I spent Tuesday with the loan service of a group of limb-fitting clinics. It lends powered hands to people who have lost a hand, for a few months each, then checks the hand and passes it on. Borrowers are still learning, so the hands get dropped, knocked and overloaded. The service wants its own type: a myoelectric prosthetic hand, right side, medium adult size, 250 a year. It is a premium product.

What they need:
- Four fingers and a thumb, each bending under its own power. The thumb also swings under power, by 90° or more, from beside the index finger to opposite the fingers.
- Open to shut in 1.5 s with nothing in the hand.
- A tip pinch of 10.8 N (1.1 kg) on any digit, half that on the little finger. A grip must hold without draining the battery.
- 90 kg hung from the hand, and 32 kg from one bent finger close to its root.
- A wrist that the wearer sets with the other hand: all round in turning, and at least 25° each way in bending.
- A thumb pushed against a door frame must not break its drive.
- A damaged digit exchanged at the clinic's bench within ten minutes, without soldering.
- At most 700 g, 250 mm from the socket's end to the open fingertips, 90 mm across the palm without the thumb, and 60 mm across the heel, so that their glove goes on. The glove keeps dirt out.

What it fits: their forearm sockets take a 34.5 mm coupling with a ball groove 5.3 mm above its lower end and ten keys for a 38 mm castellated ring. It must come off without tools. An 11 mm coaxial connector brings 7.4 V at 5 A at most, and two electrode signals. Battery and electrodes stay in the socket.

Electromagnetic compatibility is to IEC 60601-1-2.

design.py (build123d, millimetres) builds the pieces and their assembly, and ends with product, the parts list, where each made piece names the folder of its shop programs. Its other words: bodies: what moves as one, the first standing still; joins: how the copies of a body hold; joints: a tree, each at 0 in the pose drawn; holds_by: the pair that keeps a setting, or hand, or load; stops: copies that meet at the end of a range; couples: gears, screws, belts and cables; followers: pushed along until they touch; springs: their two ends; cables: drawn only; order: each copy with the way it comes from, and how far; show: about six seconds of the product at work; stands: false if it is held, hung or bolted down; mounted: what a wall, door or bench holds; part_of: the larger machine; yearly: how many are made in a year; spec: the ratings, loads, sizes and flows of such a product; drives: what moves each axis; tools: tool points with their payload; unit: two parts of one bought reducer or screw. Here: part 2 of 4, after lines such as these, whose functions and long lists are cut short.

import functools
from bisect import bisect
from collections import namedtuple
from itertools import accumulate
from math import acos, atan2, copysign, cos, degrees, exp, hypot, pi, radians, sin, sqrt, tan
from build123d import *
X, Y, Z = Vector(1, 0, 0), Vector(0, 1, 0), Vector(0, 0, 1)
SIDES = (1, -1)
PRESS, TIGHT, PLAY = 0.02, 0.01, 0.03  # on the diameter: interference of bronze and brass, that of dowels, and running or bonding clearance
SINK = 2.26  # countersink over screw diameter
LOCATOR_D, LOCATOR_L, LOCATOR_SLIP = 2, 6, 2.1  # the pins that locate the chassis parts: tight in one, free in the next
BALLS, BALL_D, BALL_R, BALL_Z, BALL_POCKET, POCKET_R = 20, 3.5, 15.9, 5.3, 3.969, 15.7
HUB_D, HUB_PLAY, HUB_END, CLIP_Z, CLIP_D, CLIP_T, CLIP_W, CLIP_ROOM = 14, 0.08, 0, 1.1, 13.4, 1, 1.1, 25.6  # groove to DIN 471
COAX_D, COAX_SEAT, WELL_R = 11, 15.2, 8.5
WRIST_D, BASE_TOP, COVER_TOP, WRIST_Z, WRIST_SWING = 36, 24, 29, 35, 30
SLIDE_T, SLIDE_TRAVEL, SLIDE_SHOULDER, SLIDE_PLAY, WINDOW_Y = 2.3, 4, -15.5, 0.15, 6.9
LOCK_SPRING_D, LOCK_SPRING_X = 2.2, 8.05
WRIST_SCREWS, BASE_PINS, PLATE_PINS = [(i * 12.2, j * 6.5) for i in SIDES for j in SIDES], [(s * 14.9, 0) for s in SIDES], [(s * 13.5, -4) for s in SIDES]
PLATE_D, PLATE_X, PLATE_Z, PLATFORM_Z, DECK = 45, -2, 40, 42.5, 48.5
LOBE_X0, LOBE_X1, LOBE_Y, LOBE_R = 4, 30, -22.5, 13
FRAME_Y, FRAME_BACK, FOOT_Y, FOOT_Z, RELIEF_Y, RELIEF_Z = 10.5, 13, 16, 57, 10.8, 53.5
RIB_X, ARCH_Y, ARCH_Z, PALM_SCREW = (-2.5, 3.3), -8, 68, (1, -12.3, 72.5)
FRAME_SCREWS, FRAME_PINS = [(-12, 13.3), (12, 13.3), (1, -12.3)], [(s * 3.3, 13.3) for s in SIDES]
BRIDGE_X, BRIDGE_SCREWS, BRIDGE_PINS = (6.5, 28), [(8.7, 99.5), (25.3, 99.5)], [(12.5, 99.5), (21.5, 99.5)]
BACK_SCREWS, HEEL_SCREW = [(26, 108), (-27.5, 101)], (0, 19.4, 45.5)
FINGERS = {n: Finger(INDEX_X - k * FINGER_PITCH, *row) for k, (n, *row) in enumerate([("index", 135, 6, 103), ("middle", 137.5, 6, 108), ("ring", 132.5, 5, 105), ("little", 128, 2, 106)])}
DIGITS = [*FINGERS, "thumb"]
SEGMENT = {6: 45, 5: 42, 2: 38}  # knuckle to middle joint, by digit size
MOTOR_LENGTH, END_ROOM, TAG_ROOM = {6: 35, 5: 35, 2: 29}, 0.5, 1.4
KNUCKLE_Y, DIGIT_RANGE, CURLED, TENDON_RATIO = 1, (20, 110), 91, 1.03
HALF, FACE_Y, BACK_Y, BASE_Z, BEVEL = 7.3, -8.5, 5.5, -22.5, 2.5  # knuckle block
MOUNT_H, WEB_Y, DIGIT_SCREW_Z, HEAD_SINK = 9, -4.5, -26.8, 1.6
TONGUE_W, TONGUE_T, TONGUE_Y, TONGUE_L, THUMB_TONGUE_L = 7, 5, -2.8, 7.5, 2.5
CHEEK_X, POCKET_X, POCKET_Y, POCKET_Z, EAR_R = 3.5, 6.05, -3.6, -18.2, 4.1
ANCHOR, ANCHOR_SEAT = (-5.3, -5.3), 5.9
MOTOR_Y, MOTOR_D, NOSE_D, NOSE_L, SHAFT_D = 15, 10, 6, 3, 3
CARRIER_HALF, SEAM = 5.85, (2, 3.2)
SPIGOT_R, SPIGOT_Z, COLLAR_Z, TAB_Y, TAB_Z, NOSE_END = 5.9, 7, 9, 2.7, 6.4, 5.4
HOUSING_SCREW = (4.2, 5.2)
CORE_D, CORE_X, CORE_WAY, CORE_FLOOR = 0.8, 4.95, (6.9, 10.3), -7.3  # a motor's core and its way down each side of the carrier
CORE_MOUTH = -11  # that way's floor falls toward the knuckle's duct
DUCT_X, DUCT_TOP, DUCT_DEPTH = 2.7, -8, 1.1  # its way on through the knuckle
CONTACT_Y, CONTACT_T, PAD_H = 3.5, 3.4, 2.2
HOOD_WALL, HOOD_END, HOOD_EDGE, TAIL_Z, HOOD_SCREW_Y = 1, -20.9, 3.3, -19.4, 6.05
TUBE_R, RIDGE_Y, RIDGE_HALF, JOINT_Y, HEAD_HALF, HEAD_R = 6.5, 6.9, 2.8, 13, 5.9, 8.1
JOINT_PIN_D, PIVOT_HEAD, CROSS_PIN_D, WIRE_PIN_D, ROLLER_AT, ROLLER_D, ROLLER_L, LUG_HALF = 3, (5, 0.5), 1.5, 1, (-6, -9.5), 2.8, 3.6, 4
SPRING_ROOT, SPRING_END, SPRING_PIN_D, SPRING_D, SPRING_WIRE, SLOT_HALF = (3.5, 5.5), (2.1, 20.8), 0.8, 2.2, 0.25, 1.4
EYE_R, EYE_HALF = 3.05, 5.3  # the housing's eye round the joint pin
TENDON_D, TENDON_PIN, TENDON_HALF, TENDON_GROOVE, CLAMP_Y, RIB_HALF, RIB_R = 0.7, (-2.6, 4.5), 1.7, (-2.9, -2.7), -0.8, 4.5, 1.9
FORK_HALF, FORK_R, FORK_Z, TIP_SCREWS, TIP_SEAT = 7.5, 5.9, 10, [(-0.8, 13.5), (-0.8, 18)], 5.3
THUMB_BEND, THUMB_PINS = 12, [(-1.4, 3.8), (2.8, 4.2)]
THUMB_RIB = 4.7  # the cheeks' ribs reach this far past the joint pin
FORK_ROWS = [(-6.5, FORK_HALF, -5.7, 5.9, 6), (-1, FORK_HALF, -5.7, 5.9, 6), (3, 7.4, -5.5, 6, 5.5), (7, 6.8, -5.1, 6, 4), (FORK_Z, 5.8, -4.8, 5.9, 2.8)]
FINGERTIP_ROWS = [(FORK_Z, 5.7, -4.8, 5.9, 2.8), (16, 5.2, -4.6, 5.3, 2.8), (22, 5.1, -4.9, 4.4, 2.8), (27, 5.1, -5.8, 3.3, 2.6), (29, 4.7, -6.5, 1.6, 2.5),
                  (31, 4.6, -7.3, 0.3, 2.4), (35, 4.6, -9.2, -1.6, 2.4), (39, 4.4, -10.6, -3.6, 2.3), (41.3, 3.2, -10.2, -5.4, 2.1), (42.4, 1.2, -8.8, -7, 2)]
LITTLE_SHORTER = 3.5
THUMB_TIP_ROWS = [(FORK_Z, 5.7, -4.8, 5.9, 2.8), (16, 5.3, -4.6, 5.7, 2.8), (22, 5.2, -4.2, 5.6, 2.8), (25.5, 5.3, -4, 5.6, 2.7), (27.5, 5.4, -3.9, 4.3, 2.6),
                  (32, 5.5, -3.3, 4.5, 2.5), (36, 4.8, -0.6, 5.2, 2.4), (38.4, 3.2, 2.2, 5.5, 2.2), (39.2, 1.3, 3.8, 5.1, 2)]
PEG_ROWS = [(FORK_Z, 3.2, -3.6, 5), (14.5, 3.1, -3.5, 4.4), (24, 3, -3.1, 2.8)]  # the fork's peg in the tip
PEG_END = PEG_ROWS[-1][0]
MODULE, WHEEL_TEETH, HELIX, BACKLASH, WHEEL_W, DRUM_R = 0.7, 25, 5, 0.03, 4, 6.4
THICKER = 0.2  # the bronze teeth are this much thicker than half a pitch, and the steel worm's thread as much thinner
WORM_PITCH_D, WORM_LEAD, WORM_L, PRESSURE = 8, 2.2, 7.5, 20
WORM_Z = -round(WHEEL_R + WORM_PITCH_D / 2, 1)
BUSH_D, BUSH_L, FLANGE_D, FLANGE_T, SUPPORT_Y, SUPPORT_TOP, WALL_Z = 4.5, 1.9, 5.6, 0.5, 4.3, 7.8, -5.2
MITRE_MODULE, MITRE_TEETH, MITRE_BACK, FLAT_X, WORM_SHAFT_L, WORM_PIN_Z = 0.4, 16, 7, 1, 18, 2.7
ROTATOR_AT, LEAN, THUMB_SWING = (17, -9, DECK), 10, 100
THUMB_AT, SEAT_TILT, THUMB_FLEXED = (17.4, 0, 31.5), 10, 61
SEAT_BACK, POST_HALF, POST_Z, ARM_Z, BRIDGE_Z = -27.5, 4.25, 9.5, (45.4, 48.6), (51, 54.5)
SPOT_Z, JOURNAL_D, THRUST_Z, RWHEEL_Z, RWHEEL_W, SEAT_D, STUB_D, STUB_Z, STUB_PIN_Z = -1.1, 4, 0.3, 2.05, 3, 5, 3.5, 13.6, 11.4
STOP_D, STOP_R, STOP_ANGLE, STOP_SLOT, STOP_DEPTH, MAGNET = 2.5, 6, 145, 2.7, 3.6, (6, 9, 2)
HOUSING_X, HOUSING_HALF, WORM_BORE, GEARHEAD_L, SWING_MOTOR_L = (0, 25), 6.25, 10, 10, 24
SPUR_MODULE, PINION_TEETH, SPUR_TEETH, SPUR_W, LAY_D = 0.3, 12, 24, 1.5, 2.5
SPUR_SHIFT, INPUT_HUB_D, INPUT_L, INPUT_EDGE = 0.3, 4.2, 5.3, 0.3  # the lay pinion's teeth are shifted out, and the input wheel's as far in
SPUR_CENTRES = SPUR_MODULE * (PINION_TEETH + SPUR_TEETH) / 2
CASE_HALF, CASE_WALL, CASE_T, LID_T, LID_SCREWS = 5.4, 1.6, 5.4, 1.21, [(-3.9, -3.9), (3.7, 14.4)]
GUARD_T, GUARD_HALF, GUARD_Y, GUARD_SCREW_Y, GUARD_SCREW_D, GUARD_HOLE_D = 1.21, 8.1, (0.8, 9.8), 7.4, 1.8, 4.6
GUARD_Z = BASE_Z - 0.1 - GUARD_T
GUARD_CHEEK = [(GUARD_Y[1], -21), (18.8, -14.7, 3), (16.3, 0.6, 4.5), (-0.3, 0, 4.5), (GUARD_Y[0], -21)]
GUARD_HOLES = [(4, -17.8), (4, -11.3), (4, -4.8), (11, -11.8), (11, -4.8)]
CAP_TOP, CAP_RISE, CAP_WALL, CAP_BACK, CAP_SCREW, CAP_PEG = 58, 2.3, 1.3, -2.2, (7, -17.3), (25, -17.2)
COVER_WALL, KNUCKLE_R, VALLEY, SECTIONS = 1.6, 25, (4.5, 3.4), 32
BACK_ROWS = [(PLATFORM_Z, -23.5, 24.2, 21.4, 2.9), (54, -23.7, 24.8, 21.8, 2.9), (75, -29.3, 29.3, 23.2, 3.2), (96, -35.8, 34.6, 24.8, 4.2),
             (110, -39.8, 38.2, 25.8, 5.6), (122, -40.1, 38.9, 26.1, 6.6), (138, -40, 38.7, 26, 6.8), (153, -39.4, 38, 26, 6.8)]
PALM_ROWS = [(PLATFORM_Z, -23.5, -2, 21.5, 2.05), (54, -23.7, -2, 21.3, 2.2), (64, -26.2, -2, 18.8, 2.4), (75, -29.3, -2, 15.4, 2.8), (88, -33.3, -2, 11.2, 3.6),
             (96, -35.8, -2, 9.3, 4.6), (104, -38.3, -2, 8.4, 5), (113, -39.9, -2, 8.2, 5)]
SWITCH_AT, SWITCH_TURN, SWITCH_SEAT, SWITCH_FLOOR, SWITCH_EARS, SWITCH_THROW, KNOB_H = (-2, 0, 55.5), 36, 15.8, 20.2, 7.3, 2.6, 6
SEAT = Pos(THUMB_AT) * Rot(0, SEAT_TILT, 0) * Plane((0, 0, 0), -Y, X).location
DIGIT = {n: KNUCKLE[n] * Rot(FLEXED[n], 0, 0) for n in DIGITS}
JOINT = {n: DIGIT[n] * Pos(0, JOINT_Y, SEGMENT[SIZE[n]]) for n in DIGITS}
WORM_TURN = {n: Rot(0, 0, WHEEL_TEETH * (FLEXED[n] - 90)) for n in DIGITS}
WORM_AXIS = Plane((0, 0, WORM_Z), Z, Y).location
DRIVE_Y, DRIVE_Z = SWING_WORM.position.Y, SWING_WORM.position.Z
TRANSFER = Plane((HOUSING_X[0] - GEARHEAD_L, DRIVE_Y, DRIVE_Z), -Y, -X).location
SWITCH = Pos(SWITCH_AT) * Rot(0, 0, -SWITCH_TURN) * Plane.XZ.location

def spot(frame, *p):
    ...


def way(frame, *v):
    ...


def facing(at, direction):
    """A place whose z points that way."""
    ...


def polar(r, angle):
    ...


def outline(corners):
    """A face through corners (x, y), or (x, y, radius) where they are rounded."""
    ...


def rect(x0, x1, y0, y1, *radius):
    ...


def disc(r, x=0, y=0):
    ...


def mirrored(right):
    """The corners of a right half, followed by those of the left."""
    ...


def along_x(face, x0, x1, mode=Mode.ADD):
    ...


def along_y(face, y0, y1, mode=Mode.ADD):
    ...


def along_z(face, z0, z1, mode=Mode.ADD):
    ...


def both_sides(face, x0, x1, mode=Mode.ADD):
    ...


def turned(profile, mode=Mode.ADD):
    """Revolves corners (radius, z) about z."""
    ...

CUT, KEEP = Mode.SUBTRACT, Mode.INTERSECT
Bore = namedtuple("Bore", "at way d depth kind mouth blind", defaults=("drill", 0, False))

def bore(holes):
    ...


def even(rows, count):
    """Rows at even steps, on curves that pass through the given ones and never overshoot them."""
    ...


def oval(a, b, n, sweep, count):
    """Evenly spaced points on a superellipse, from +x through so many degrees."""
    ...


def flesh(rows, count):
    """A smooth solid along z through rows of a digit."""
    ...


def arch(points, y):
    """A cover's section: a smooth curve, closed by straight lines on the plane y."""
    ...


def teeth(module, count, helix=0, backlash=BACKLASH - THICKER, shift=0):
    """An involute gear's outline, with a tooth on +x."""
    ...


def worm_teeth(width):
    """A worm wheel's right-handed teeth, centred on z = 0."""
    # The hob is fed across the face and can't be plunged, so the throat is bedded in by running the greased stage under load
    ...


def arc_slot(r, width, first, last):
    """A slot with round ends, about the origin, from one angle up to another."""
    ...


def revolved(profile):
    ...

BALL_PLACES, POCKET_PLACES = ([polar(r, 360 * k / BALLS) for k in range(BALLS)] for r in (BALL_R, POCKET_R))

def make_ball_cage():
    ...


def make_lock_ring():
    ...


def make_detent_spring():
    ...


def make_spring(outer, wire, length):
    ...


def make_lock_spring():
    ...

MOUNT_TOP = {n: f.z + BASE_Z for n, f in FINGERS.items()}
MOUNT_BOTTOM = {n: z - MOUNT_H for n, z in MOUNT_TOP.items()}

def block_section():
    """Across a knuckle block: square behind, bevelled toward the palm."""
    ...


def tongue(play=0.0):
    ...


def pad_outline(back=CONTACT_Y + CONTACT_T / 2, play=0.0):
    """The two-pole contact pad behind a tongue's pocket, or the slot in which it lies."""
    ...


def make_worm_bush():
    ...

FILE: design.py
THUMB_FRAME_HOLES = [Bore((0, 0, POST_Z), Z, STUB_D, STUB_Z - POST_Z + 0.2, "flat"), Bore((0, 0, ARM_Z[1]), -Z, BUSH_D, ARM_Z[1] - ARM_Z[0], "ream", 4.8),
                     Bore((POST_HALF, 0, STUB_PIN_Z), -X, CROSS_PIN_D, 2 * POST_HALF), Bore(spot(SEAT, 0, TONGUE_Y, SEAT_BACK), way(SEAT, 0, 0, 1), 3.2, 2.5),
                     Bore(spot(SEAT, 0, GUARD_SCREW_Y, SEAT_BACK), way(SEAT, 0, 0, 1), 1.6, GUARD_Z - SEAT_BACK, "tap"),
                     Bore((*polar(STOP_R, STOP_ANGLE), ARM_Z[1]), -Z, STOP_D, STOP_DEPTH, mouth=2.9, blind=True), Bore(spot(SEAT, 0, CONTACT_Y, SEAT_BACK), way(SEAT, 0, 0, 1), 2.2, BASE_Z - PAD_H - SEAT_BACK)]


def make_thumb_frame():
    seat = lambda y, z: tuple(spot(SEAT, 0, y, z))[::2]
    with BuildPart() as frame:
        # Post, crank, seat and top arm
        along_y(outline([(-POST_HALF, POST_Z), (POST_HALF, POST_Z), (POST_HALF, 15.5), (-5, 25), seat(10.2, GUARD_Z), seat(0.6, GUARD_Z), seat(0.6, BASE_Z), (seat(-10.1, BASE_Z)[0], ARM_Z[0]),
                         (5, ARM_Z[0]), (5, ARM_Z[1]), (seat(-12.5, SEAT_BACK)[0], ARM_Z[1], 1), (*seat(10.5, SEAT_BACK), 3), (-POST_HALF, 16.5)]), -HALF, HALF)
        along_y(disc(MOTOR_Y + HALF + 0.4, *THUMB_AT[::2]) & rect(-10, 10, 0, 26), -HALF, HALF, CUT)  # the gear hood swings in here as the thumb opens
        for y in (POST_HALF, -POST_HALF - HALF):
            along_y(rect(-15, 10, 0, 23.5), y, y + HALF, CUT)
        along_z(rect(-2.9, 10, -9, 9) - outline(mirrored([(5, -8), (5, 5, 5)])).rotate(Axis.Z, -90), ARM_Z[0], ARM_Z[1], CUT)
        extrude(SEAT * Pos(0, 0, BASE_Z) * tongue(0.04), THUMB_TONGUE_L + 0.1, dir=way(SEAT, 0, 0, -1), mode=CUT)
        extrude(SEAT * Pos(0, 0, BASE_Z) * pad_outline(play=PLAY), PAD_H, dir=way(SEAT, 0, 0, -1), mode=CUT)
        bore(THUMB_FRAME_HOLES)
    return frame.part


def guard_notch():
    """Clears the contact pad."""
    return rect(-DUCT_X - 0.4, DUCT_X + 0.4, GUARD_Y[0] - 2, CONTACT_Y + CONTACT_T / 2 + 0.2, 1.5)


def make_thumb_guard():
    out = GUARD_HALF + GUARD_T
    with BuildPart() as guard:
        along_y(outline(mirrored([(out, 2), (out, GUARD_Z, 2 * GUARD_T)])), -2, 20)
        along_y(outline(mirrored([(GUARD_HALF, 3), (GUARD_HALF, GUARD_Z + GUARD_T, GUARD_T)])), -2, 20, CUT)
        along_x(outline([(GUARD_Y[0], GUARD_Z - 1), (GUARD_Y[1], GUARD_Z - 1), *GUARD_CHEEK]), -out - 1, out + 1, KEEP)
        along_z(guard_notch(), GUARD_Z, GUARD_Z + GUARD_T, CUT)
        bore([Bore((out, *p), -X, GUARD_HOLE_D, 2 * out) for p in GUARD_HOLES] + [Bore((0, GUARD_SCREW_Y, GUARD_Z), Z, GUARD_SCREW_D, GUARD_T)])
    return guard.part


CASE_OUTLINE = (-CASE_HALF, CASE_HALF, -CASE_HALF, 2 * SPUR_CENTRES + CASE_HALF, 1)
CASE_HOLES = [Bore((0, 0, 0), Z, NOSE_D + PLAY, CASE_WALL, "ream", 6.3), Bore((0, 2 * SPUR_CENTRES, 0), Z, NOSE_D, CASE_WALL, "tap", 6.2), Bore((0, SPUR_CENTRES, 0), Z, LAY_D + PLAY, CASE_WALL, "ream"),
              *(Bore((*p, CASE_T), -Z, 1.6, CASE_T, "tap") for p in LID_SCREWS)]
LID_HOLES = [Bore((0, SPUR_CENTRES, LID_T), -Z, LAY_D + PLAY, LID_T, "ream"), Bore((0, 0, LID_T), -Z, INPUT_HUB_D + 0.6, LID_T), *(Bore((*p, LID_T), -Z, 1.8, LID_T) for p in LID_SCREWS)]


def make_transfer_case():
    with BuildPart() as case:
        along_z(rect(*CASE_OUTLINE), 0, CASE_T)
        along_z(outline(mirrored([(4.1, -4.1, 4.1), (4.1, 9.5, 3), (3.1, 2 * SPUR_CENTRES + 3.2, 3.1)])), CASE_WALL, CASE_T, CUT)
        bore(CASE_HOLES)
    return case.part


def make_transfer_lid():
    with BuildPart() as lid:
        along_z(rect(*CASE_OUTLINE), 0, LID_T)
        bore(LID_HOLES)
    return lid.part


SPUR_BACKLASH, SPUR_Z = 0.04, (CASE_WALL + 0.15, CASE_T - 0.15 - SPUR_W)
LAY_PINION = (SPUR_Z[0] + SPUR_W, CASE_T - 0.1)
SPUR_BORE = LAY_D + PLAY  # pressed on the lay shaft; slid on the gearhead's shaft and bonded, so that no force goes into the gearhead
LAY_SEAT = (SPUR_BORE + PRESS) / 2
LAY_PROFILE = [(0, 0.2), (LAY_D / 2 - 0.2, 0.2), (LAY_D / 2, 0.4), (LAY_D / 2, SPUR_Z[0]), (LAY_SEAT, SPUR_Z[0] + 0.1), (LAY_SEAT, LAY_PINION[0]), (LAY_D / 2, LAY_PINION[1]),
               (LAY_D / 2, CASE_T + LID_T - 0.2), (LAY_D / 2 - 0.2, CASE_T + LID_T), (0, CASE_T + LID_T)]


def make_transfer_wheel():
    with BuildPart() as wheel:
        along_z(Face(teeth(SPUR_MODULE, SPUR_TEETH, backlash=SPUR_BACKLASH)), 0, SPUR_W)
        bore([Bore((0, 0, SPUR_W), -Z, SPUR_BORE, SPUR_W, mouth=SPUR_BORE + 0.3)])
    return wheel.part


def make_input_wheel():
    """Its hub reaches out through the lid, and gives it a seat of two diameters on the gearhead's shaft."""
    with BuildPart() as wheel:
        along_z(Face(teeth(SPUR_MODULE, SPUR_TEETH, backlash=SPUR_BACKLASH, shift=-SPUR_SHIFT)), 0, SPUR_W)
        along_z(disc(INPUT_HUB_D / 2), SPUR_W, INPUT_L)
        chamfer(wheel.edges().sort_by(Axis.Z)[-1], INPUT_EDGE)
        bore([Bore((0, 0, 0), Z, SPUR_BORE, INPUT_L, mouth=SPUR_BORE + 2 * INPUT_EDGE)])
    return wheel.part


def make_lay_shaft():
    with BuildPart() as shaft:
        turned(LAY_PROFILE)
        along_z(Face(teeth(SPUR_MODULE, PINION_TEETH, backlash=SPUR_BACKLASH, shift=SPUR_SHIFT)), *LAY_PINION)
    return shaft.part


# ---------------------------------------------------------------- digits

def knuckle_holes(thumb):
    fixing = Bore((0, TONGUE_Y, BASE_Z - THUMB_TONGUE_L), Z, 3, 4.3, "tap", 3.2, True) if thumb else Bore((0, TONGUE_Y + TONGUE_T / 2, DIGIT_SCREW_Z), -Y, 3, TONGUE_T, "tap", 3.3)
    return [fixing, Bore((CHEEK_X, 0, 0), -X, SHAFT_D - TIGHT, 2 * CHEEK_X, "ream", 3.4), Bore((HALF, *ANCHOR), -X, 4.3, HALF - ANCHOR_SEAT, "flat"),
            Bore((ANCHOR_SEAT, *ANCHOR), -X, 2.05, ANCHOR_SEAT - 1.5), Bore((-HALF, *ANCHOR), X, 2, HALF - 1.5, "tap", 2.3)]


def on_tab(z):
    """A place on the face of the housing's tab, with the digit shut."""
    return tuple(spot(Rot(DIGIT_RANGE[1], 0, 0), 0, TAB_Y, z))[1:]


TONGUE_EDGE, NOSE_START = 0.4, (TAB_Y * cos(radians(DIGIT_RANGE[1])) - POCKET_Y) / sin(radians(DIGIT_RANGE[1]))


def make_knuckle(thumb=False):
    with BuildPart() as knuckle:
        along_z(outline(block_section()), BASE_Z, 5)
        # Its nose stops the housing's tab, so that an empty fist doesn't stall on the tendon
        along_x(outline([(-9, BASE_Z), (6, BASE_Z), (6, -9.5), (-0.5, -8.4, 1.65), (-0.5, -5.1), (-2.2, -5.1), (POCKET_Y, -3.7), on_tab(NOSE_START), on_tab(NOSE_END), (-9, -8, 20)]), -HALF, HALF, KEEP)
        along_y(rect(-POCKET_X, POCKET_X, POCKET_Z, 5, 1.65), POCKET_Y, BACK_Y, CUT)
        both_sides(disc(EAR_R + 0.3), CHEEK_X, HALF, CUT)
        # Inner cheeks that carry the spindle on both sides of the wheel
        along_x(disc(3.4) + outline([(-5.5, -3.4), (0, -3.4), on_tab(1), on_tab(4)]), -CHEEK_X, CHEEK_X)
        along_y(rect(-WHEEL_W / 2 - PLAY, WHEEL_W / 2 + PLAY, -10.4, 8, 1.65), FACE_Y, BACK_Y, CUT)
        # A duct for each of the motor's cores, and between them the seat of the spring contacts
        for s in SIDES:
            along_y(rect(*sorted((s * DUCT_X, s * POCKET_X)), POCKET_Z - DUCT_DEPTH, DUCT_TOP, 1.65), POCKET_Y - DUCT_DEPTH, BACK_Y, CUT)
        along_y(rect(-DUCT_X, DUCT_X, BASE_Z, POCKET_Z) + rect(-4.4, 4.4, POCKET_Z - DUCT_DEPTH, POCKET_Z), CONTACT_Y - CONTACT_T / 2, BACK_Y, CUT)
        along_z(tongue(), BASE_Z - (THUMB_TONGUE_L if thumb else TONGUE_L), BASE_Z)
        chamfer(knuckle.faces().sort_by(Axis.Z)[0].edges(), TONGUE_EDGE)
        bore(knuckle_holes(thumb))
    return knuckle.part


def make_thumb_knuckle():
    return make_knuckle(True)


TOOTH_STEP = 360 / WHEEL_TEETH
# The tendon's bight goes round a pin in a pocket of the wheel; a new one is threaded there with the hood off
TENDON_POST, TENDON_MOUTH = polar(4.9, 24), polar(5.9, 50)
TENDON_POST_D, TENDON_POCKET = 1.2, (2.7, 6.7)  # the pocket's diameter and depth
TO_POST = (Vector(TENDON_POST) - Vector(TENDON_MOUTH)).normalized()
WHEEL_HOLES = [Bore((*TENDON_POST, WHEEL_W / 2), -Z, TENDON_POST_D, WHEEL_W), Bore(Vector(TENDON_MOUTH) - TO_POST * 2.5, TO_POST, *TENDON_POCKET, "flat")]


def wheel_outline():
    """Teeth are kept where the worm walks; the rest is the tendon's drum and the seat of the anchor screw."""
    first, last = 3.5 * TOOTH_STEP, -8.5 * TOOTH_STEP
    return outline([polar(7.7, last), polar(12, last), (0, -16), (16, -16), (16, 16), polar(12, first), (*polar(5.2, first), 0.85), (*polar(DRUM_R + 0.2, first + 24), 2.6),
                    (*polar(DRUM_R + 0.6, first + 60), 3.3), (-4.2, 0.6, 3), (-6.8, -3.9)]) - disc(1.02, *ANCHOR)


def make_worm_wheel():
    with BuildPart() as wheel:
        add(worm_teeth(WHEEL_W))
        along_z(wheel_outline(), -WHEEL_W, WHEEL_W, KEEP)
        bore([Bore((0, 0, WHEEL_W / 2), -Z, SHAFT_D, WHEEL_W), *WHEEL_HOLES])
    return wheel.part


WORM_R, WORM_ROOT = WORM_PITCH_D / 2 + MODULE, WORM_PITCH_D / 2 - 1.25 * MODULE
WORM_TIP = round(WORM_LEAD / 2 + THICKER - 2.5 * MODULE * tan(radians(PRESSURE)), 2)  # width of the groove's floor
WORM_PROFILE = [(SHAFT_D / 2, -WORM_L / 2), (WORM_R - 0.5, -WORM_L / 2), (WORM_R, 0.5 - WORM_L / 2), (WORM_R, WORM_L / 2 - 0.5), (WORM_R - 0.5, WORM_L / 2), (SHAFT_D / 2, WORM_L / 2)]
WORM_HOLE = Bore((WORM_R, 0, WORM_PIN_Z), -X, WIRE_PIN_D, 2 * WORM_R)  # for the drive pin, beyond the flanks that touch the wheel


def make_worm():
    top = WORM_TIP / 2 + (WORM_R + 0.2 - WORM_ROOT) * tan(radians(PRESSURE))
    section = Plane.XZ * outline([(WORM_ROOT, -WORM_TIP / 2), (WORM_R + 0.2, -top), (WORM_R + 0.2, top), (WORM_ROOT, WORM_TIP / 2)])
    groove = Solid.sweep(section, Wire([Edge.make_helix(WORM_LEAD, WORM_LEAD, WORM_PITCH_D / 2)]), is_frenet=True)
    with BuildPart() as worm:
        turned(WORM_PROFILE)
        for k in range(-3, 3):
            add(Pos(0, 0, (k + 0.25) * WORM_LEAD) * Rot(0, 0, 90) * groove, mode=CUT)
        bore([WORM_HOLE])
    return worm.part


SHAFT_R, SHAFT_START = (SHAFT_D - PLAY) / 2, -SUPPORT_Y - BUSH_L
SHAFT_END, SHAFT_FLAT = SHAFT_START + WORM_SHAFT_L, MOTOR_Y - MITRE_BACK
WORM_SHAFT_PROFILE = [(0, SHAFT_START), (SHAFT_R - 0.3, SHAFT_START), (SHAFT_R, SHAFT_START + 0.3), (SHAFT_R, SHAFT_END - 0.3), (SHAFT_R - 0.3, SHAFT_END), (0, SHAFT_END)]
WORM_SHAFT_HOLE = Bore((SHAFT_R, 0, WORM_PIN_Z), -X, WIRE_PIN_D, 2 * SHAFT_R, mouth=1.5)

def make_worm_shaft():
    with BuildPart() as shaft:
        turned(WORM_SHAFT_PROFILE)
        along_z(rect(FLAT_X - PLAY, 2, -2, 2), SHAFT_FLAT, SHAFT_END, CUT)
        bore([WORM_SHAFT_HOLE])
    return shaft.part


SUPPORT_END = WORM_Z - 3.4
CARRIER_HOLES = [Bore((CARRIER_HALF, 0, 0), -X, SHAFT_D + PLAY, 2 * CARRIER_HALF, "ream", 3.5), Bore((0, -SUPPORT_Y - BUSH_L, WORM_Z), Y, BUSH_D, SUPPORT_Y + BUSH_L + SUPPORT_TOP, "ream"),
                 Bore((0, MOTOR_Y, SEAM[1]), -Z, NOSE_D, 3.8, "tap", 6.3, True), Bore((0, MOTOR_Y, SEAM[1]), -Z, BUSH_D, SEAM[1] - WALL_Z, "ream"),  # in line with the gearmotor's socket
                 Bore((0, MOTOR_Y, WALL_Z), Z, BUSH_D - 0.2, 1, mouth=4.9), Bore((0, HOOD_SCREW_Y, TAIL_Z), Z, 2, 4.6, "tap", 2.2),
                 *(Bore((s * HOUSING_SCREW[0], HOUSING_SCREW[1], SEAM[1]), -Z, 2, 5.5, "tap", 2.2, True) for s in SIDES),
                 Bore((CARRIER_HALF, WORM_PIN_Z, WORM_Z), -X, 1.6, 2 * CARRIER_HALF)]  # the last is for the drive pin's punch


def collar_section(y0, *radius):
    return outline(mirrored([(HALF, y0, *radius), (HALF, MOTOR_Y + HALF, HALF)]))


def make_gear_carrier():
    low, slot = -SUPPORT_Y - BUSH_L, WHEEL_W / 2 + 0.2
    c, s = polar(1, DIGIT_RANGE[0])
    with BuildPart() as carrier:
        # The lugs' front edges lie on the wall of the knuckle's pocket when the digit is open, and stop it there
        along_x(outline([((POCKET_Y + SEAM[1] * s) / c, SEAM[1], SEAM[1]), (20, SEAM[1]), (20, WALL_Z), (SUPPORT_TOP, WALL_Z), (SUPPORT_TOP, TAIL_Z, 1), (SUPPORT_Y, TAIL_Z), (SUPPORT_Y, SUPPORT_END), (low, SUPPORT_END, 1),
                         (low, (low * c - POCKET_Y) / s, 3)]), -CARRIER_HALF, CARRIER_HALF)
        along_z(outline(mirrored([(CARRIER_HALF + 1, -8), (CARRIER_HALF + 1, 8), (3.1, MOTOR_Y + 4.2, 4.2)])), TAIL_Z, SEAM[1], KEEP)
        along_y(outline(mirrored([(2.2, TAIL_Z - 1), (2.2, SUPPORT_END), (5.1, SUPPORT_END), (CARRIER_HALF + 0.2, -13.9), (CARRIER_HALF + 0.2, 5)])), -10, 25, KEEP)
        # The plate between hood and housing, and the socket that centres the gearmotor
        along_z(collar_section(4.4), *SEAM)
        along_z(disc(SPIGOT_R, 0, MOTOR_Y) - disc((MOTOR_D + PLAY) / 2, 0, MOTOR_Y), SEAM[1], SPIGOT_Z)
        # Room for the worm, the knuckle's cheeks and the wheel
        along_z(rect(-4.9, 4.9, -SUPPORT_Y, SUPPORT_Y, 1.65), SUPPORT_END, WORM_Z + WORM_R + 0.25, CUT)
        for half, end, floor in ((CHEEK_X + 0.1, -9.6, 3.8), (slot, -9.6, 6.3), (slot, -8.3, 10.2)):
            along_y(rect(-half, half, end, 12, 1.65), low, floor, CUT)
        # The cores' ways: through a notch in the plate, round the housing's screw and close under the spindle, where they flex least
        both_sides(outline([(CORE_WAY[0], SEAM[1]), (CORE_WAY[0], -3.9, 2), (2.8, -3.9, 2), (1.4, -2.4, 2), (-2.4, -2.4, 2.4), (-2.4, 4), (-8, 4), (-8, CORE_MOUTH), (-SUPPORT_Y, CORE_FLOOR),
                            (CORE_WAY[1], CORE_FLOOR), (CORE_WAY[1], SEAM[1])]), CORE_X, HALF + 1, CUT)
        bore(CARRIER_HOLES)
    return carrier.part


def hood_body(inset):
    """The hood's section, swept a quarter turn about the pivot and run on to the carrier's plate."""
    r = HALF - inset
    with BuildPart() as body:
        section = outline(mirrored([(r, 0), (r, MOTOR_Y + r, r)]))
        revolve(section, Axis((0, 0, 0), -X), 90)
        along_z(section, 0, SEAM[0] + inset)
    return body.part


def make_gear_hood():
    with BuildPart() as room:
        add(hood_body(HOOD_WALL))
        along_z(rect(-9, 9, -9, 30), -30, TAIL_Z, CUT)
    with BuildPart() as hood:
        add(hood_body(0))
        along_x(rect(HOOD_EDGE, 30, HOOD_END, SEAM[0]), -9, 9, KEEP)
        add(room.part, mode=CUT)
        both_sides(disc(EAR_R) - rect(2.6, 9, SEAM[0], 9), HALF - HOOD_WALL, HALF)
        bore([Bore((0, HOOD_SCREW_Y, HOOD_END), Z, 2.2, TAIL_Z - HOOD_END, mouth=2 * SINK)])
    return hood.part


def sintered(holes):
    """Holes as they leave the printer, a little small. A jig drills them to size."""
    return [h._replace(d=h.d - 0.05) for h in holes]


def pin_holes(p, d, half):
    """A long, thin hole across a digit, drilled from both sides."""
    return [Bore((s * half, *p), -X * s, d, half + 0.2) for s in SIDES]


def housing_pins(size, thumb):
    pins = [(tuple(spot(Rot(THUMB_BEND, 0, 0), 0, *p))[1:], CROSS_PIN_D) for p in THUMB_PINS] if thumb else [(ROLLER_AT, WIRE_PIN_D), (SPRING_ROOT, SPRING_PIN_D)]
    return [Bore((HALF, JOINT_Y, SEGMENT[size]), -X, JOINT_PIN_D + 0.1, 2 * HALF),
            *(h for (y, z), d in pins for h in pin_holes((JOINT_Y + y, SEGMENT[size] + z), d, 5))]


def make_motor_housing(size=6, thumb=False):
    length, bore_r = SEGMENT[size], MOTOR_D / 2 + 0.2
    joint = Pos(JOINT_Y, length)
    with BuildPart() as housing:
        # Tube with its domed head, and the ridge over the tendon's channel
        with BuildSketch(Plane.XZ.offset(-MOTOR_Y)):
            add(rect(0, TUBE_R, SEAM[1], length - 1))
            add(Face(Wire([Edge.make_ellipse(8, TUBE_R, Plane((0, length - 1, 0), Y, Z))])) & rect(0, 9, length - 1, length + 9))
        revolve(axis=Axis((0, MOTOR_Y, 0), Z))
        # The head fills the fork in every position
        revolve(Pos(0, JOINT_Y, length) * Rot(15, 0, 0) * outline(mirrored([(HEAD_HALF - 0.1, 0), (HEAD_HALF - 0.1, HEAD_R, 4.6)])), Axis((0, JOINT_Y, length), X), 160 if thumb else 125)
        along_z(outline(mirrored([(RIDGE_HALF, RIDGE_Y, 1.5), (5.3, 11.1), (5.3, 12.5)])), SEAM[1], length - 2)
        # Collar and screw tab
        along_z(collar_section(TAB_Y, 1.6), SEAM[1], COLLAR_Z)
        along_x(outline([(TAB_Y - 0.5, TAB_Z), (RIDGE_Y, COLLAR_Z), (TAB_Y - 0.5, COLLAR_Z)]), -9, 9, CUT)
        along_z(rect(-9, 9, MOTOR_Y + 2, 30) - disc(HALF - 0.3, 0, MOTOR_Y), 5.8, 6.6, CUT)
        for s in SIDES:
            bore([Bore((s * HOUSING_SCREW[0], HOUSING_SCREW[1], COLLAR_Z), -Z, 4.1, COLLAR_Z - TAB_Z, "flat"), Bore((s * HOUSING_SCREW[0], HOUSING_SCREW[1], TAB_Z), -Z, 2.2, TAB_Z - SEAM[1])])
        both_sides(joint * outline([(-9, -7.2), (FORK_R + 0.3, -7.2, 6), (FORK_R + 0.3, 9), (-9, 9)]), HEAD_HALF, 9, CUT)
        # Rooms for gearmotor, lead, tendon, the carrier's socket and the wheel
        end, room = SEAM[1] + MOTOR_LENGTH[size], disc(bore_r, 0, MOTOR_Y) + outline(mirrored([(2, 8.1), (3.4, 9.6), (3.4, 12)]))
        along_z(room, SEAM[1], end + END_ROOM, CUT)
        along_z(room & rect(-3.4, 3.4, 0, MOTOR_Y), end, end + TAG_ROOM, CUT)
        along_z(disc(SPIGOT_R + 0.2, 0, MOTOR_Y) + outline(mirrored([(6, 8.3), (6, 10.3), (4, 13)])), SEAM[1], SPIGOT_Z + 0.8, CUT)
        along_x(outline([(2, 3), (2, 6.3), (6.4, 6.7), (7.4, 7.6, 2), (8.1, 10.6, 12), (8.1, 13), (11, 13), (11, 3)]), -2, 2, CUT)  # the tendon runs in over a long, round lip
        along_x(rect(2, 9, 3, 6.3), -2.3, 2.3, CUT)
        bore([Bore((0, MOTOR_Y + TUBE_R, 0.55 * length), -Y, 1.4, 0.2, "flat")])
        if thumb:  # a tongue that is pinned in the fork
            along_x(joint * rect(-9, -4.6, -2, 9), -9, 9, CUT)
            both_sides(joint * rect(-9, 9, -THUMB_RIB - 0.2, 9), RIB_HALF - 0.2, 9, CUT)
        else:
            along_x(joint * outline([(-9, -6.5), (-6.1, -6.5), (-4, -5), (-4, 3.3), (-9, 3.3)]), -9, 9, CUT)
            # Room for the fork's cross pin, its ribs and the tendon's turns, from past straight to past shut
            r, at = hypot(*TENDON_PIN), degrees(atan2(*TENDON_PIN[::-1]))
            swept = lambda width: joint * arc_slot(r, width, at - 7, at + 103)
            along_x(swept(CROSS_PIN_D + 0.5), -9, 9, CUT)
            along_x(swept(CROSS_PIN_D + 2 * TENDON_D + 0.4) + joint * outline([polar(r, at - 12), polar(9.5, at - 12), polar(12, 150), (-9, -5), polar(r, 225)]), -TENDON_HALF, TENDON_HALF, CUT)
            both_sides(swept(2 * RIB_R + 0.4) + joint * outline([polar(r - 1, at - 30), polar(10, at - 30), polar(13, 150), (-9, -6.5), polar(7.5, 240), polar(r, 220), polar(r, 160)]), RIB_HALF - 0.2, 9, CUT)
            both_sides(joint * outline([(-4, -13), (-4, -7.2), (-7.8, -7.6, 1.5), (-7.8, -11.2, 1.5)]), ROLLER_L / 2 + 0.2, LUG_HALF)
            along_x(joint * rect(-9, -4, -12.5, -4), -ROLLER_L / 2 - 0.2, ROLLER_L / 2 + 0.2, CUT)
            along_x(joint * outline([(6.5, 9), (6.5, 2.9), (0, 2.1), (-6, 0.7), (-6, 9)]), -SLOT_HALF, SLOT_HALF, CUT)
            along_x(joint * disc(EYE_R), -EYE_HALF, EYE_HALF)  # 1.5 mm of wall between the pin and the rooms of spring, tendon and motor
        bore(sintered(housing_pins(size, thumb)))
    return housing.part


def make_ring_housing():
    return make_motor_housing(5)


def make_little_housing():
    return make_motor_housing(2)


def make_thumb_housing():
    return make_motor_housing(6, True)


def peg(past=0):
    rows = [(FORK_Z - past, *PEG_ROWS[0][1:])] * bool(past) + PEG_ROWS
    return Solid.make_loft([Pos(0, 0, z) * rect(-half, half, y0, y1, 1).outer_wire() for z, half, y0, y1 in rows], ruled=True)


def tip_pocket():
    """Takes the peg, and the head of the tendon's clamp screw on its end."""
    with BuildPart() as pocket:
        add(peg(1))
        along_z(disc(1.75, 0, CLAMP_Y), PEG_END, PEG_END + 1.5)
    return pocket.part


def fork_holes(thumb):
    pins = [(p, CROSS_PIN_D, FORK_HALF) for p in THUMB_PINS] if thumb else [(TENDON_PIN, CROSS_PIN_D, FORK_HALF), (SPRING_END, SPRING_PIN_D, 3.2)]
    return [Bore((FORK_HALF, 0, 0), -X, JOINT_PIN_D - PLAY, 2 * FORK_HALF, "ream"), *(h for row in pins for h in pin_holes(*row)),
            *(Bore((4, *p), -X, 1.6, 8) for p in TIP_SCREWS), *[Bore((0, CLAMP_Y, PEG_END), -Z, 1.3, 4.2, blind=True)] * (not thumb)]


def make_fork(thumb=False):
    at = degrees(atan2(*TENDON_PIN[::-1]))
    rib = Rot(0, 0, -THUMB_BEND) * rect(-9, 9, -THUMB_RIB, 10) if thumb else Rot(0, 0, at) * rect(hypot(*TENDON_PIN) - RIB_R, 12, -RIB_R, RIB_R, RIB_R - 0.05)
    with BuildPart() as room:  # for the housing's head; the cheeks are thicker where the cross pins bear
        revolve(outline(mirrored([(HEAD_HALF + 0.2, 0), (HEAD_HALF + 0.2, HEAD_R + 0.3, 3.4)])), Axis.X)
        along_x(disc(FORK_R + 0.2), -HEAD_HALF - 0.2, HEAD_HALF + 0.2)
        both_sides(rib, RIB_HALF, 9, CUT)
    with BuildPart() as fork:
        add(flesh(FORK_ROWS, 9))
        revolve(rect(-9, 9, 1, 10) - outline(mirrored([(FORK_HALF + 0.1, 0), (FORK_HALF + 0.1, FORK_R + 0.1, 2.2)])), Axis((0, 0, 0), -X), 180, mode=CUT)
        add(room.part, mode=CUT)
        both_sides(disc(FORK_R), FORK_HALF, 9, CUT)
        add(peg())
        if thumb:  # a flap covers the joint on the palm side
            along_x(outline([(-8.1, -8.4), (-9.1, -8.2), (-8.5, -1.5, 12), (-4.8, FORK_Z), (-2.8, FORK_Z), (-4.7, 1), (-6.5, -0.3)]), -3.6, 3.6)
        else:  # a slot takes the spring, and beyond it the tendon's knot. The tendon's ends take a turn round the cross pin, lie in a groove of the peg, and are set under a screw on its end
            along_x(rect(1, 9, 0, PEG_END), -SLOT_HALF, SLOT_HALF, CUT)
            # That end is flat and square to the screw. The braids go round the shank, one each way, and are knotted together behind it: the tendon is a closed loop of 500 N aramid braid
            # The head presses them flat and keeps them on the shank. It is drawn seated, and the knot is left out
            along_x(outline([(-6, 6), (TENDON_GROOVE[0], 6), (TENDON_GROOVE[1], PEG_END, 0.3), (CLAMP_Y, PEG_END), (CLAMP_Y, PEG_END + 1), (-6, PEG_END + 1)]), -0.9, 0.9, CUT)
        bore(sintered(fork_holes(thumb)))
    return fork.part


# The middle joint's pin has a head, and a screw in its far end, so that neither cheek can leave it
JOINT_PIN_PROFILE = [(0, -2 * FORK_HALF), (JOINT_PIN_D / 2 - 0.15, -2 * FORK_HALF), (JOINT_PIN_D / 2, 0.15 - 2 * FORK_HALF), (JOINT_PIN_D / 2, 0), (PIVOT_HEAD[0] / 2, 0),
                     (PIVOT_HEAD[0] / 2, PIVOT_HEAD[1] - 0.2), (PIVOT_HEAD[0] / 2 - 0.2, PIVOT_HEAD[1]), (0, PIVOT_HEAD[1])]
JOINT_PIN_HOLE = Bore((0, 0, -2 * FORK_HALF), Z, 2, 3.7, "tap", blind=True)


def make_joint_pin():
    with BuildPart() as joint_pin:
        turned(JOINT_PIN_PROFILE)
        bore([JOINT_PIN_HOLE])
    return joint_pin.part


def make_thumb_fork():
    return make_fork(True)


def tip_body(kind):
    """A tip's outside: the last joint is a fixed bend, with a step for the nail and, on the fingers, a flat pad."""
    shorter = LITTLE_SHORTER * (kind == "little")
    rows = THUMB_TIP_ROWS if kind == "thumb" else [(z - shorter * min(max(z - 16, 0) / 19, 1), *rest) for z, *rest in FINGERTIP_ROWS]
    with BuildPart() as body:
        add(flesh(rows, 22))
        if kind != "thumb":
            along_x(Pos(0, -shorter) * outline([(-9.6, 33), (-8.2, 44), (-15, 44), (-15, 33)]), -9, 9, CUT)
    return body.part


TIP_HOLES = [h for p in TIP_SCREWS for h in (Bore((TIP_SEAT + 1, *p), -X, 4.2, 1, "flat"), Bore((TIP_SEAT, *p), -X, 2.1, 3, mouth=4.2))]


def make_fingertip(kind="finger"):
    with BuildPart() as tip:
        add(tip_body(kind))
        add(tip_pocket(), mode=CUT)
        bore(TIP_HOLES)
    return tip.part


def make_little_tip():
    return make_fingertip("little")


def make_thumb_tip():
    return make_fingertip("thumb")


ROLLER_BORE, ROLLER_WAIST = WIRE_PIN_D + 0.2, (2.3, 2)
ROLLER_HALF = [(ROLLER_BORE / 2, ROLLER_L / 2), (ROLLER_D / 2, ROLLER_L / 2), (ROLLER_D / 2, ROLLER_WAIST[1] / 2), (ROLLER_WAIST[0] / 2, ROLLER_WAIST[1] / 2)]
ROLLER_PROFILE = [*((r, -z) for r, z in ROLLER_HALF), *reversed(ROLLER_HALF)]


def make_tendon_roller():
    return revolved(ROLLER_PROFILE)


SPRING_LINE = spot(Rot(CURLED, 0, 0), 0, *SPRING_END) - Vector(0, *SPRING_ROOT)
SPRING_START = Vector(0, *SPRING_ROOT) + SPRING_LINE.normalized() * (SPRING_PIN_D / 2)
RETURN_SPRING = (SPRING_D, SPRING_WIRE, SPRING_LINE.length - SPRING_PIN_D)


def make_return_spring():
    return make_spring(*RETURN_SPRING)


# ---------------------------------------------------------------- covers

GAPS = [(FINGERS[b].x + HALF, FINGERS[a].x - HALF, min(MOUNT_TOP[a], MOUNT_TOP[b])) for a, b in zip(DIGITS[:3], DIGITS[1:4])]


def knuckle_dip(x, z, inset):
    """How far the back falls away over the knuckles, and into the valleys between them."""
    weights = [exp(-((x - f.x) / 11) ** 2) for f in FINGERS.values()]
    above = z - sum(w * f.z for w, f in zip(weights, FINGERS.values())) / sum(weights)
    r, over = KNUCKLE_R - inset, min(max(above, 0), 14)
    grown = min(max((above + 22) / 26, 0), 1)
    valley = sum(exp(-((x - (x0 + x1) / 2) / VALLEY[1]) ** 2) for x0, x1, _ in GAPS)
    return r - sqrt(r * r - over * over) + 0.6 * max(above - 14, 0) + VALLEY[0] * valley * grown * grown * (3 - 2 * grown)


@functools.cache
def back_body(inset):
    sections = []
    for k, (z, x0, x1, depth, n) in enumerate(even(BACK_ROWS, SECTIONS)):
        z += ((k == SECTIONS - 1) - (k == 0)) * inset / 4
        points = [((x0 + x1) / 2 + x, y) for x, y in oval((x1 - x0) / 2 - inset, depth - inset, n, 180, 56)]
        sections.append(arch([Vector(x, y * (1 - knuckle_dip(x, z, inset) / (depth - inset)), z) for x, y in points], -1 - inset))
    return Solid.make_loft(sections)


BACK_SEAT = 24.2 - 1.7


def make_back_cover():
    brow = [(-45, 136), *(c for f in reversed(FINGERS.values()) for c in ((f.x - 9, f.z + 9.5), (f.x, f.z + 13.5, 16), (f.x + 9, f.z + 9.5))), (45, 143), (45, 180), (-45, 180)]
    with BuildPart() as inside:
        for x0, x1, z in GAPS:  # dividers between the knuckles
            along_x(outline([(-2, z + 0.3), (8, z + 0.3), (9, z + 3.5), (30, z + 3.5), (30, 139), (3, 139, 3), (-2, 133, 3)]), x0 + 0.6, x1 - 0.6)
        for x, z in BACK_SCREWS:
            along_y(disc(3.6, x, z), FRAME_Y, 30)
        along_y(rect(-4, 4, PLATFORM_Z + 0.2, DECK), HEEL_SCREW[1], 30)
        add(back_body(COVER_WALL / 2).fuse(Solid.make_box(60, 8, 60, Plane((-30, -6, 95)))), mode=KEEP)
    with BuildPart() as cover:
        add(back_body(0))
        add(back_body(COVER_WALL), mode=CUT)
        # Rims: against the palm cover, clear of the thumb in its key grip, and scalloped over the knuckles
        along_x(outline([(-5, 40), (0.3, 40), (0.3, 126, 4), (6, 140), (-5, 140)]), -45, 0, CUT)
        along_x(outline([(-5, 40), (10.6, 40), (10.6, 66, 10), (7, 78, 10), (7, 104, 20), (9.5, 116, 20), (13, 136, 20), (13, 150), (-5, 150)]), 0, 45, CUT)
        extrude(Plane.XZ.offset(-24) * outline(brow), 32, dir=(0, -1, -0.37), both=True, mode=CUT)
        add(inside.part)
        for x, z in BACK_SCREWS:
            bore([Bore((x, 30, z), -Y, 5.3, 30 - BACK_SEAT, "flat"), Bore((x, BACK_SEAT, z), -Y, 2.8, BACK_SEAT - FRAME_Y)])
        bore([Bore(Vector(HEEL_SCREW) + Y * 5, -Y, 5.3, 3.9, "flat"), Bore(HEEL_SCREW, Y, 2.8, 3)])
    return cover.part


@functools.cache
def palm_body(inset):
    sections = []
    for k, (z, x0, x1, depth, n) in enumerate(even(PALM_ROWS, SECTIONS)):
        z += ((k == SECTIONS - 1) - (k == 0)) * inset / 4
        points = [Vector(x1 - x, -y, z) for x, y in oval(x1 - x0 - inset, depth - inset, n, 90, 12)]
        sections.append(arch(points + [points[-1] + X * (3 + inset) * i for i in (1, 2, 3)], 1 + inset))
    return Solid.make_loft(sections)


PALM_SEAT = PALM_SCREW[1] - 2


def make_palm_cover():
    (b0, b1, bz), (a0, a1, az) = GAPS[1:]
    little, ring = MOUNT_BOTTOM["little"] - 0.2, MOUNT_BOTTOM["ring"] - 0.2
    rim = [(-45, 40), (3.6, 40), (3.6, 77, 3), (1.6, 83, 4), (1.6, 104), (b1 - 0.2, 105), (b1 - 0.2, bz + 0.8, 0.8), (b0 + 0.2, bz + 0.8, 0.8), (b0 + 0.2, ring), (a1 - 0.2, ring),
           (a1 - 0.2, az + 0.6, 0.8), (a0 + 0.2, az + 0.6, 0.8), (a0 + 0.2, little), (-45, little)]
    with BuildPart() as inside:
        extrude(SWITCH * Pos(0, 0, SWITCH_SEAT) * rect(-9.5, 9.5, -4.8, 5.4, 1), 10)
        along_y(disc(4.4, *PALM_SCREW[::2]), -20, PALM_SCREW[1])
        add(palm_body(COVER_WALL / 2), mode=KEEP)
    with BuildPart() as cover:
        add(palm_body(0))
        add(palm_body(COVER_WALL), mode=CUT)
        add(inside.part)
        along_y(outline(rim), -30, 0, KEEP)
        extrude(SWITCH * Pos(0, 0, SWITCH_FLOOR) * outline([(-6, -3.7), (5.2, -3.7), (6.2, 3.7), (-6, 3.7)]), 6, dir=way(SWITCH, 0, 0, 1), mode=CUT)
        extrude(SWITCH * Pos(0, 0, SWITCH_SEAT - 1) * rect(-3.3, 3.3, -2.1, 2.1), 9, mode=CUT)
        bore([Bore(Vector(PALM_SCREW[0], -22, PALM_SCREW[2]), Y, 6.4, 22 + PALM_SEAT, "flat"), Bore(PALM_SCREW, -Y, 3.3, 4),
              *(Bore(spot(SWITCH, s * SWITCH_EARS, 0, SWITCH_SEAT), way(SWITCH, 0, 0, 1), 1.3, 4, "flat") for s in SIDES)])
    return cover.part


def cap_body(inset, rise=0):
    rim = lambda z, more: Pos(0, 0, z) * outline([(LOBE_X0 + 0.3 + inset, LOBE_Y + more, 0.8), (LOBE_X1 - more, LOBE_Y + more, LOBE_R - more), (LOBE_X1 - more, CAP_BACK + inset),
                                                  (LOBE_X0 + 0.3 + inset, CAP_BACK + inset)]).outer_wire()
    return Solid.make_loft([rim(DECK - inset, inset), rim(53.5 - inset / 4, inset + 0.3), rim(CAP_TOP + rise - inset, inset + 2.4 + (rise - inset) / 2)], ruled=True)


def make_rotator_cover():
    with BuildPart() as bosses:
        along_z(disc(2.3, *CAP_SCREW), DECK, CAP_TOP)
        along_z(disc(1.5, *CAP_PEG), DECK, CAP_TOP)
        add(cap_body(CAP_WALL / 2), mode=KEEP)
    with BuildPart() as cover:
        add(cap_body(0, CAP_RISE))
        along_y(outline([(5.5, CAP_TOP + CAP_RISE + 2), (8, CAP_TOP + CAP_RISE), (11, CAP_TOP, 4), (35, CAP_TOP), (35, 65)]), -25, 0, CUT)  # scooped out under the thumb
        add(cap_body(CAP_WALL), mode=CUT)
        add(bosses.part)
        along_z(disc(0.75, *CAP_PEG), DECK - 1.8, DECK)
        along_z(rect(ROTATOR_AT[0] - 6.3, ROTATOR_AT[0] + 6.3, -13.8, 9, 6.2), 55, 62, CUT)
        bore([Bore((*CAP_SCREW, DECK), Z, 1.6, 5.5, "flat")])
    return cover.part


# ---------------------------------------------------------------- bought parts

def make_screw(head, d, length, recess="hex"):
    """head: cap, button, pan, wafer, sunk or flush; recess: hex, star or cross. The head bears on z = 0, and the shank points down."""
    r = d / 2
    wide, high = {"cap": ({2: 3.8, 3: 5.5}.get(d), d), "button": (1.9 * d, 0.55 * d), "pan": (2 * d, 0.8 * d), "wafer": (2 * d, 0.25 * d), "sunk": (2.24 * d, 0), "flush": (2.1 * d, 0)}[head]
    crown = {"cap": lambda: [(r, 0), (wide / 2, 0), (wide / 2, high, 0.25)], "pan": lambda: [(r, 0), (wide / 2, 0), (wide / 2, high, 0.55 * high)], "wafer": lambda: [(r, 0), (wide / 2, 0), (wide / 2, high, 0.25)],
             "button": lambda: [(r, 0), (wide / 2, 0), (wide / 2, 0.25), (0.56 * d, high, 0.5 * d)]}.get(head, lambda: [(r, r - wide / 2), (wide / 2, 0)])()
    with BuildPart() as screw:
        turned([(0, -length), (0.76 * r, -length), (r, 0.12 * d - length), *crown, (0, high)])
        with BuildSketch(Plane.XY.offset(high)):
            if recess == "star":
                Circle(0.46 * d)
                with PolarLocations(0.5 * d, 6):
                    Circle(0.17 * d, mode=CUT)
            elif recess == "cross":
                Rectangle(1.1 * d, 0.26 * d)
                Rectangle(0.26 * d, 1.1 * d)
            else:
                RegularPolygon({"cap": 0.375}.get(head, 0.33) * d, 6, major_radius=False)
        extrude(amount=-0.42 * d, mode=CUT)
    return screw.part


def make_dowel(d, length):
    c, r = d / 10, d / 2
    return revolved([(0, 0), (r - c, 0), (r, c), (r, length - c), (r - c, length), (0, length)])


def make_spring_pin(d, length):
    """A coiled pin, a little larger than its hole."""
    c, r = d / 8, d / 2 + 0.02
    return revolved([(d / 5, 0), (r - c, 0), (r, 2 * c), (r, length - 2 * c), (r - c, length), (d / 5, length)])


def make_spring_contact():
    """Two sprung pins in a block, with a solder cup on each side. The pins are drawn pressed in, 0.7 of their stroke of 1."""
    with BuildPart() as contact:
        along_z(rect(PLAY - DUCT_X, DUCT_X - PLAY, CONTACT_Y - CONTACT_T / 2, CONTACT_Y + CONTACT_T / 2), BASE_Z + 0.2, POCKET_Z)
        for s in SIDES:
            along_z(disc(0.5, s * 1.27, CONTACT_Y), BASE_Z, BASE_Z + 0.2)
        both_sides(disc(0.4, CONTACT_Y, POCKET_Z - DUCT_DEPTH / 2), DUCT_X - PLAY, DUCT_X + 0.6)
    return contact.part


def make_contact_pad():
    with BuildPart() as pad:
        along_z(pad_outline(), BASE_Z - PAD_H, BASE_Z - 0.1)
        for s in SIDES:
            along_z(disc(0.95, s * 1.27, CONTACT_Y), BASE_Z - 0.1, BASE_Z)
    return pad.part


def make_washer(inner, outer, thick):
    return revolved([(inner / 2, 0), (outer / 2, 0), (outer / 2, thick), (inner / 2, thick)])


def make_ball():
    with BuildPart() as ball:
        Sphere(BALL_D / 2)
    return ball.part


def make_circlip():
    with BuildPart() as clip:
        along_z(disc(8.3, 0, 0.5) + rect(-4, 4, -10.1, -5.2, 1.5) - disc(CLIP_D / 2) - rect(-0.8, 0.8, -12, 0), 0, CLIP_T)
        bore([Bore((s * 2.4, -8.3, 0), Z, 1.7, CLIP_T) for s in SIDES])
    return clip.part


def make_clutch_nut():
    with BuildPart() as nut:
        with BuildSketch():
            RegularPolygon(4, 6, major_radius=False)
            Circle(SEAT_D / 2, mode=CUT)
        extrude(amount=2.7)
    return nut.part


def make_coaxial_socket():
    r = COAX_D / 2 - 0.05
    return revolved([(0, 13), (1.5, 13), (1.5, 10), (2.5, 10), (2.5, 7), (3.5, 7), (3.5, 2), (r - 0.4, 2), (r, 2.4), (r, COAX_SEAT), (7, COAX_SEAT), (7, COAX_SEAT + 1), (0, COAX_SEAT + 1)])


def make_mitre_gear():
    """The apex of its pitch cone is the origin, and its hub lies along -z."""
    pitch, m = MITRE_MODULE * MITRE_TEETH / 2, MITRE_MODULE
    cone = lambda h, f=1: (f * (pitch + h * sqrt(0.5)), f * (h * sqrt(0.5) - pitch))  # h above the pitch line at the heel; f of the way from the apex
    flank = [(h * m, w * m) for h, w in ((-1.4, 0.86), (-0.4, 0.86), (0.2, 0.66), (0.95, 0.26))]
    tooth = lambda f: Wire.make_polygon([(cone(h, f)[0], w * f, cone(h, f)[1]) for h, w in [*flank, *((h, -w) for h, w in reversed(flank))]])
    heel, toe = cone(-1.25 * m, 0.995), cone(-1.25 * m, 0.7)
    with BuildPart() as gear:
        turned([(0, -MITRE_BACK), (2.7, -MITRE_BACK), (2.7, -4.2), heel, toe, (0, toe[1])])
        along_z(disc(SHAFT_D / 2) - rect(FLAT_X, 2, -2, 2), -MITRE_BACK, 0, CUT)
        with PolarLocations(0, MITRE_TEETH):
            add(Solid.make_loft([tooth(0.98), tooth(0.71)], ruled=True))
    return gear.part

def make_can(length, nose, shaft_d, tail=0):
    """A 10 mm motor or gearhead: its face is z = 0, and its nose points down."""
    r, hole = MOTOR_D / 2, shaft_d / 2 + PLAY
    end = [(NOSE_D / 2, length), (NOSE_D / 2, length + tail), (LAY_D / 2 + PLAY, length + tail), (LAY_D / 2 + PLAY, 4.02), (0, 4.02)] if tail else [(0, length)]
    with BuildPart() as can:
        turned([(0, 4), (hole, 4), (hole, -nose), (NOSE_D / 2, -nose), (NOSE_D / 2, 0), (r, 0), (r, length - 0.3), (r - 0.3, length), *end])
        for s in SIDES * (not tail):  # solder tags
            along_z(rect(s * 2.6 - 0.5, s * 2.6 + 0.5, -3.2, -2.9), length, length + 0.6)
    return can.part


def make_shaft(d, out, inside=3.95):
    return revolved([(0, -out), (d / 2 - 0.2, -out), (d / 2, 0.2 - out), (d / 2, inside), (0, inside)])


def make_output(out, flat=0, pin_z=0):
    """A gearhead's shaft, with a flat at its end or a cross hole."""
    with BuildPart() as shaft:
        add(make_shaft(SHAFT_D - PLAY, out))
        if flat:
            along_z(rect(FLAT_X - PLAY, 2, -2, 2), -out, flat - out, CUT)
        else:
            bore([Bore((SHAFT_R, 0, -pin_z), -X, WIRE_PIN_D, 2 * SHAFT_R)])
    return shaft.part


def make_swing_rotor():
    with BuildPart() as rotor:
        add(make_shaft(1.5, SPUR_Z[0] + SPUR_W))
        along_z(Face(teeth(SPUR_MODULE, PINION_TEETH, backlash=SPUR_BACKLASH)), -SPUR_Z[0] - SPUR_W + 0.05, -SPUR_Z[0] + 0.05)
    return rotor.part


def make_suppression_capacitor():
    """An X2Y chip, size 1206, on a motor's end, with its solder: one half lies between each brush's tag and the can"""
    with BuildPart() as capacitor:
        along_z(rect(-1.6, 1.6, -3.85, -2.25), 0, 1.3)
        both_sides(rect(-3.2, -2.9, 0.1, 0.6), 1.6, 2.1)
        along_z(rect(-0.5, 0.5, -4.6, -3.85), 0, 0.4)
    return capacitor.part


def make_switch_body():
    with BuildPart() as body:
        along_z(rect(-9, 9, -2.4, 2.4, 1), -0.5, 0)
        along_z(rect(-5.3, 5.3, -2.4, 2.4), -4.5, 0)
        along_z(rect(-1.7 - SWITCH_THROW / 2, 1.7 + SWITCH_THROW / 2, -1.85, 1.85), -2, 0, CUT)
        for x in (-2.5, 0, 2.5):
            along_z(rect(x - 0.4, x + 0.4, -0.15, 0.15), -6.3, -4.5)
        bore([Bore((s * SWITCH_EARS, 0, 0), -Z, 1.7, 0.5) for s in SIDES])
    return body.part


def make_switch_knob():
    with BuildPart() as knob:
        along_z(rect(-1.7, 1.7, -1.8, 1.8), -1.95, KNOB_H)
        for x in (-0.9, 0, 0.9):
            along_z(rect(x - 0.2, x + 0.2, -2, 2), KNOB_H - 0.3, KNOB_H, CUT)
    return knob.part


# ---------------------------------------------------------------- places of the smaller parts

ACROSS = Plane.YZ.location  # z along a digit's pivots
FLIP = Rot(180, 0, 0)
MOTOR = {n: DIGIT[n] * Pos(0, MOTOR_Y, SEAM[1]) for n in DIGITS}
WORM = {n: DIGIT[n] * WORM_AXIS * WORM_TURN[n] for n in DIGITS}
OUTPUT = {n: MOTOR[n] * WORM_TURN[n] * Rot(0, 0, 180 / MITRE_TEETH) for n in DIGITS}
SPRING = {n: JOINT[n] * facing(SPRING_START, SPRING_LINE) for n in FINGERS}
LOCK_SPRINGS = [facing((s * LOCK_SPRING_X, SLIDE_SHOULDER, BASE_TOP + SLIDE_T / 2), Y) for s in SIDES]
GEARHEAD = Plane((HOUSING_X[0], DRIVE_Y, DRIVE_Z), -Y, -X).location
LOCATORS = [*(Pos(*p, BASE_TOP - 0.2 - LOCATOR_L) for p in BASE_PINS), *(Pos(*p, PLATFORM_Z + 2 - LOCATOR_L) for p in PLATE_PINS), *(Pos(*p, DECK - LOCATOR_L / 2) for p in FRAME_PINS),
            *(facing((x, FRAME_Y - 2.8, z), Y) for x, z in BRIDGE_PINS)]
SWING_MOTOR = TRANSFER * Pos(0, 2 * SPUR_CENTRES, 0) * Rot(0, 180, 0)


def pin(frame, p, length=0):
    """Across a digit at (y, z); with a length, for a dowel that lies in the middle."""
    return frame * Pos(-length / 2, *p) * ACROSS


if __name__ == "__main__":
    housing, knuckle, fork, fingertip, carrier, hood = make_motor_housing(), make_knuckle(), make_fork(), make_fingertip(), make_gear_carrier(), make_gear_hood()
    worm, wheel, bush, mitre, roller = make_worm(), make_worm_wheel(), make_worm_bush(), make_mitre_gear(), make_tendon_roller()
    screw, dowel, spring_pin = (functools.cache(f) for f in (make_screw, make_dowel, make_spring_pin))
    ball, spring, lock_spring, detent_spring, joint_pin = make_ball(), make_return_spring(), make_lock_spring(), make_detent_spring(), make_joint_pin()
    gearmotor, output, worm_shaft = make_can(MOTOR_LENGTH[6], NOSE_L, SHAFT_D), make_output(13, flat=4), make_worm_shaft()
    spring_contact, contact_pad = make_spring_contact(), make_contact_pad()
    LARGE = ["index", "middle", "ring", "thumb"]
    assembly = Compound(children=[
        Pos() * make_ball_cage(),  # Ball cage-1
        *[Pos(*p, BALL_Z) * ball for p in BALL_PLACES],  # Ball
        Pos() * make_lock_ring(),  # Lock ring-1
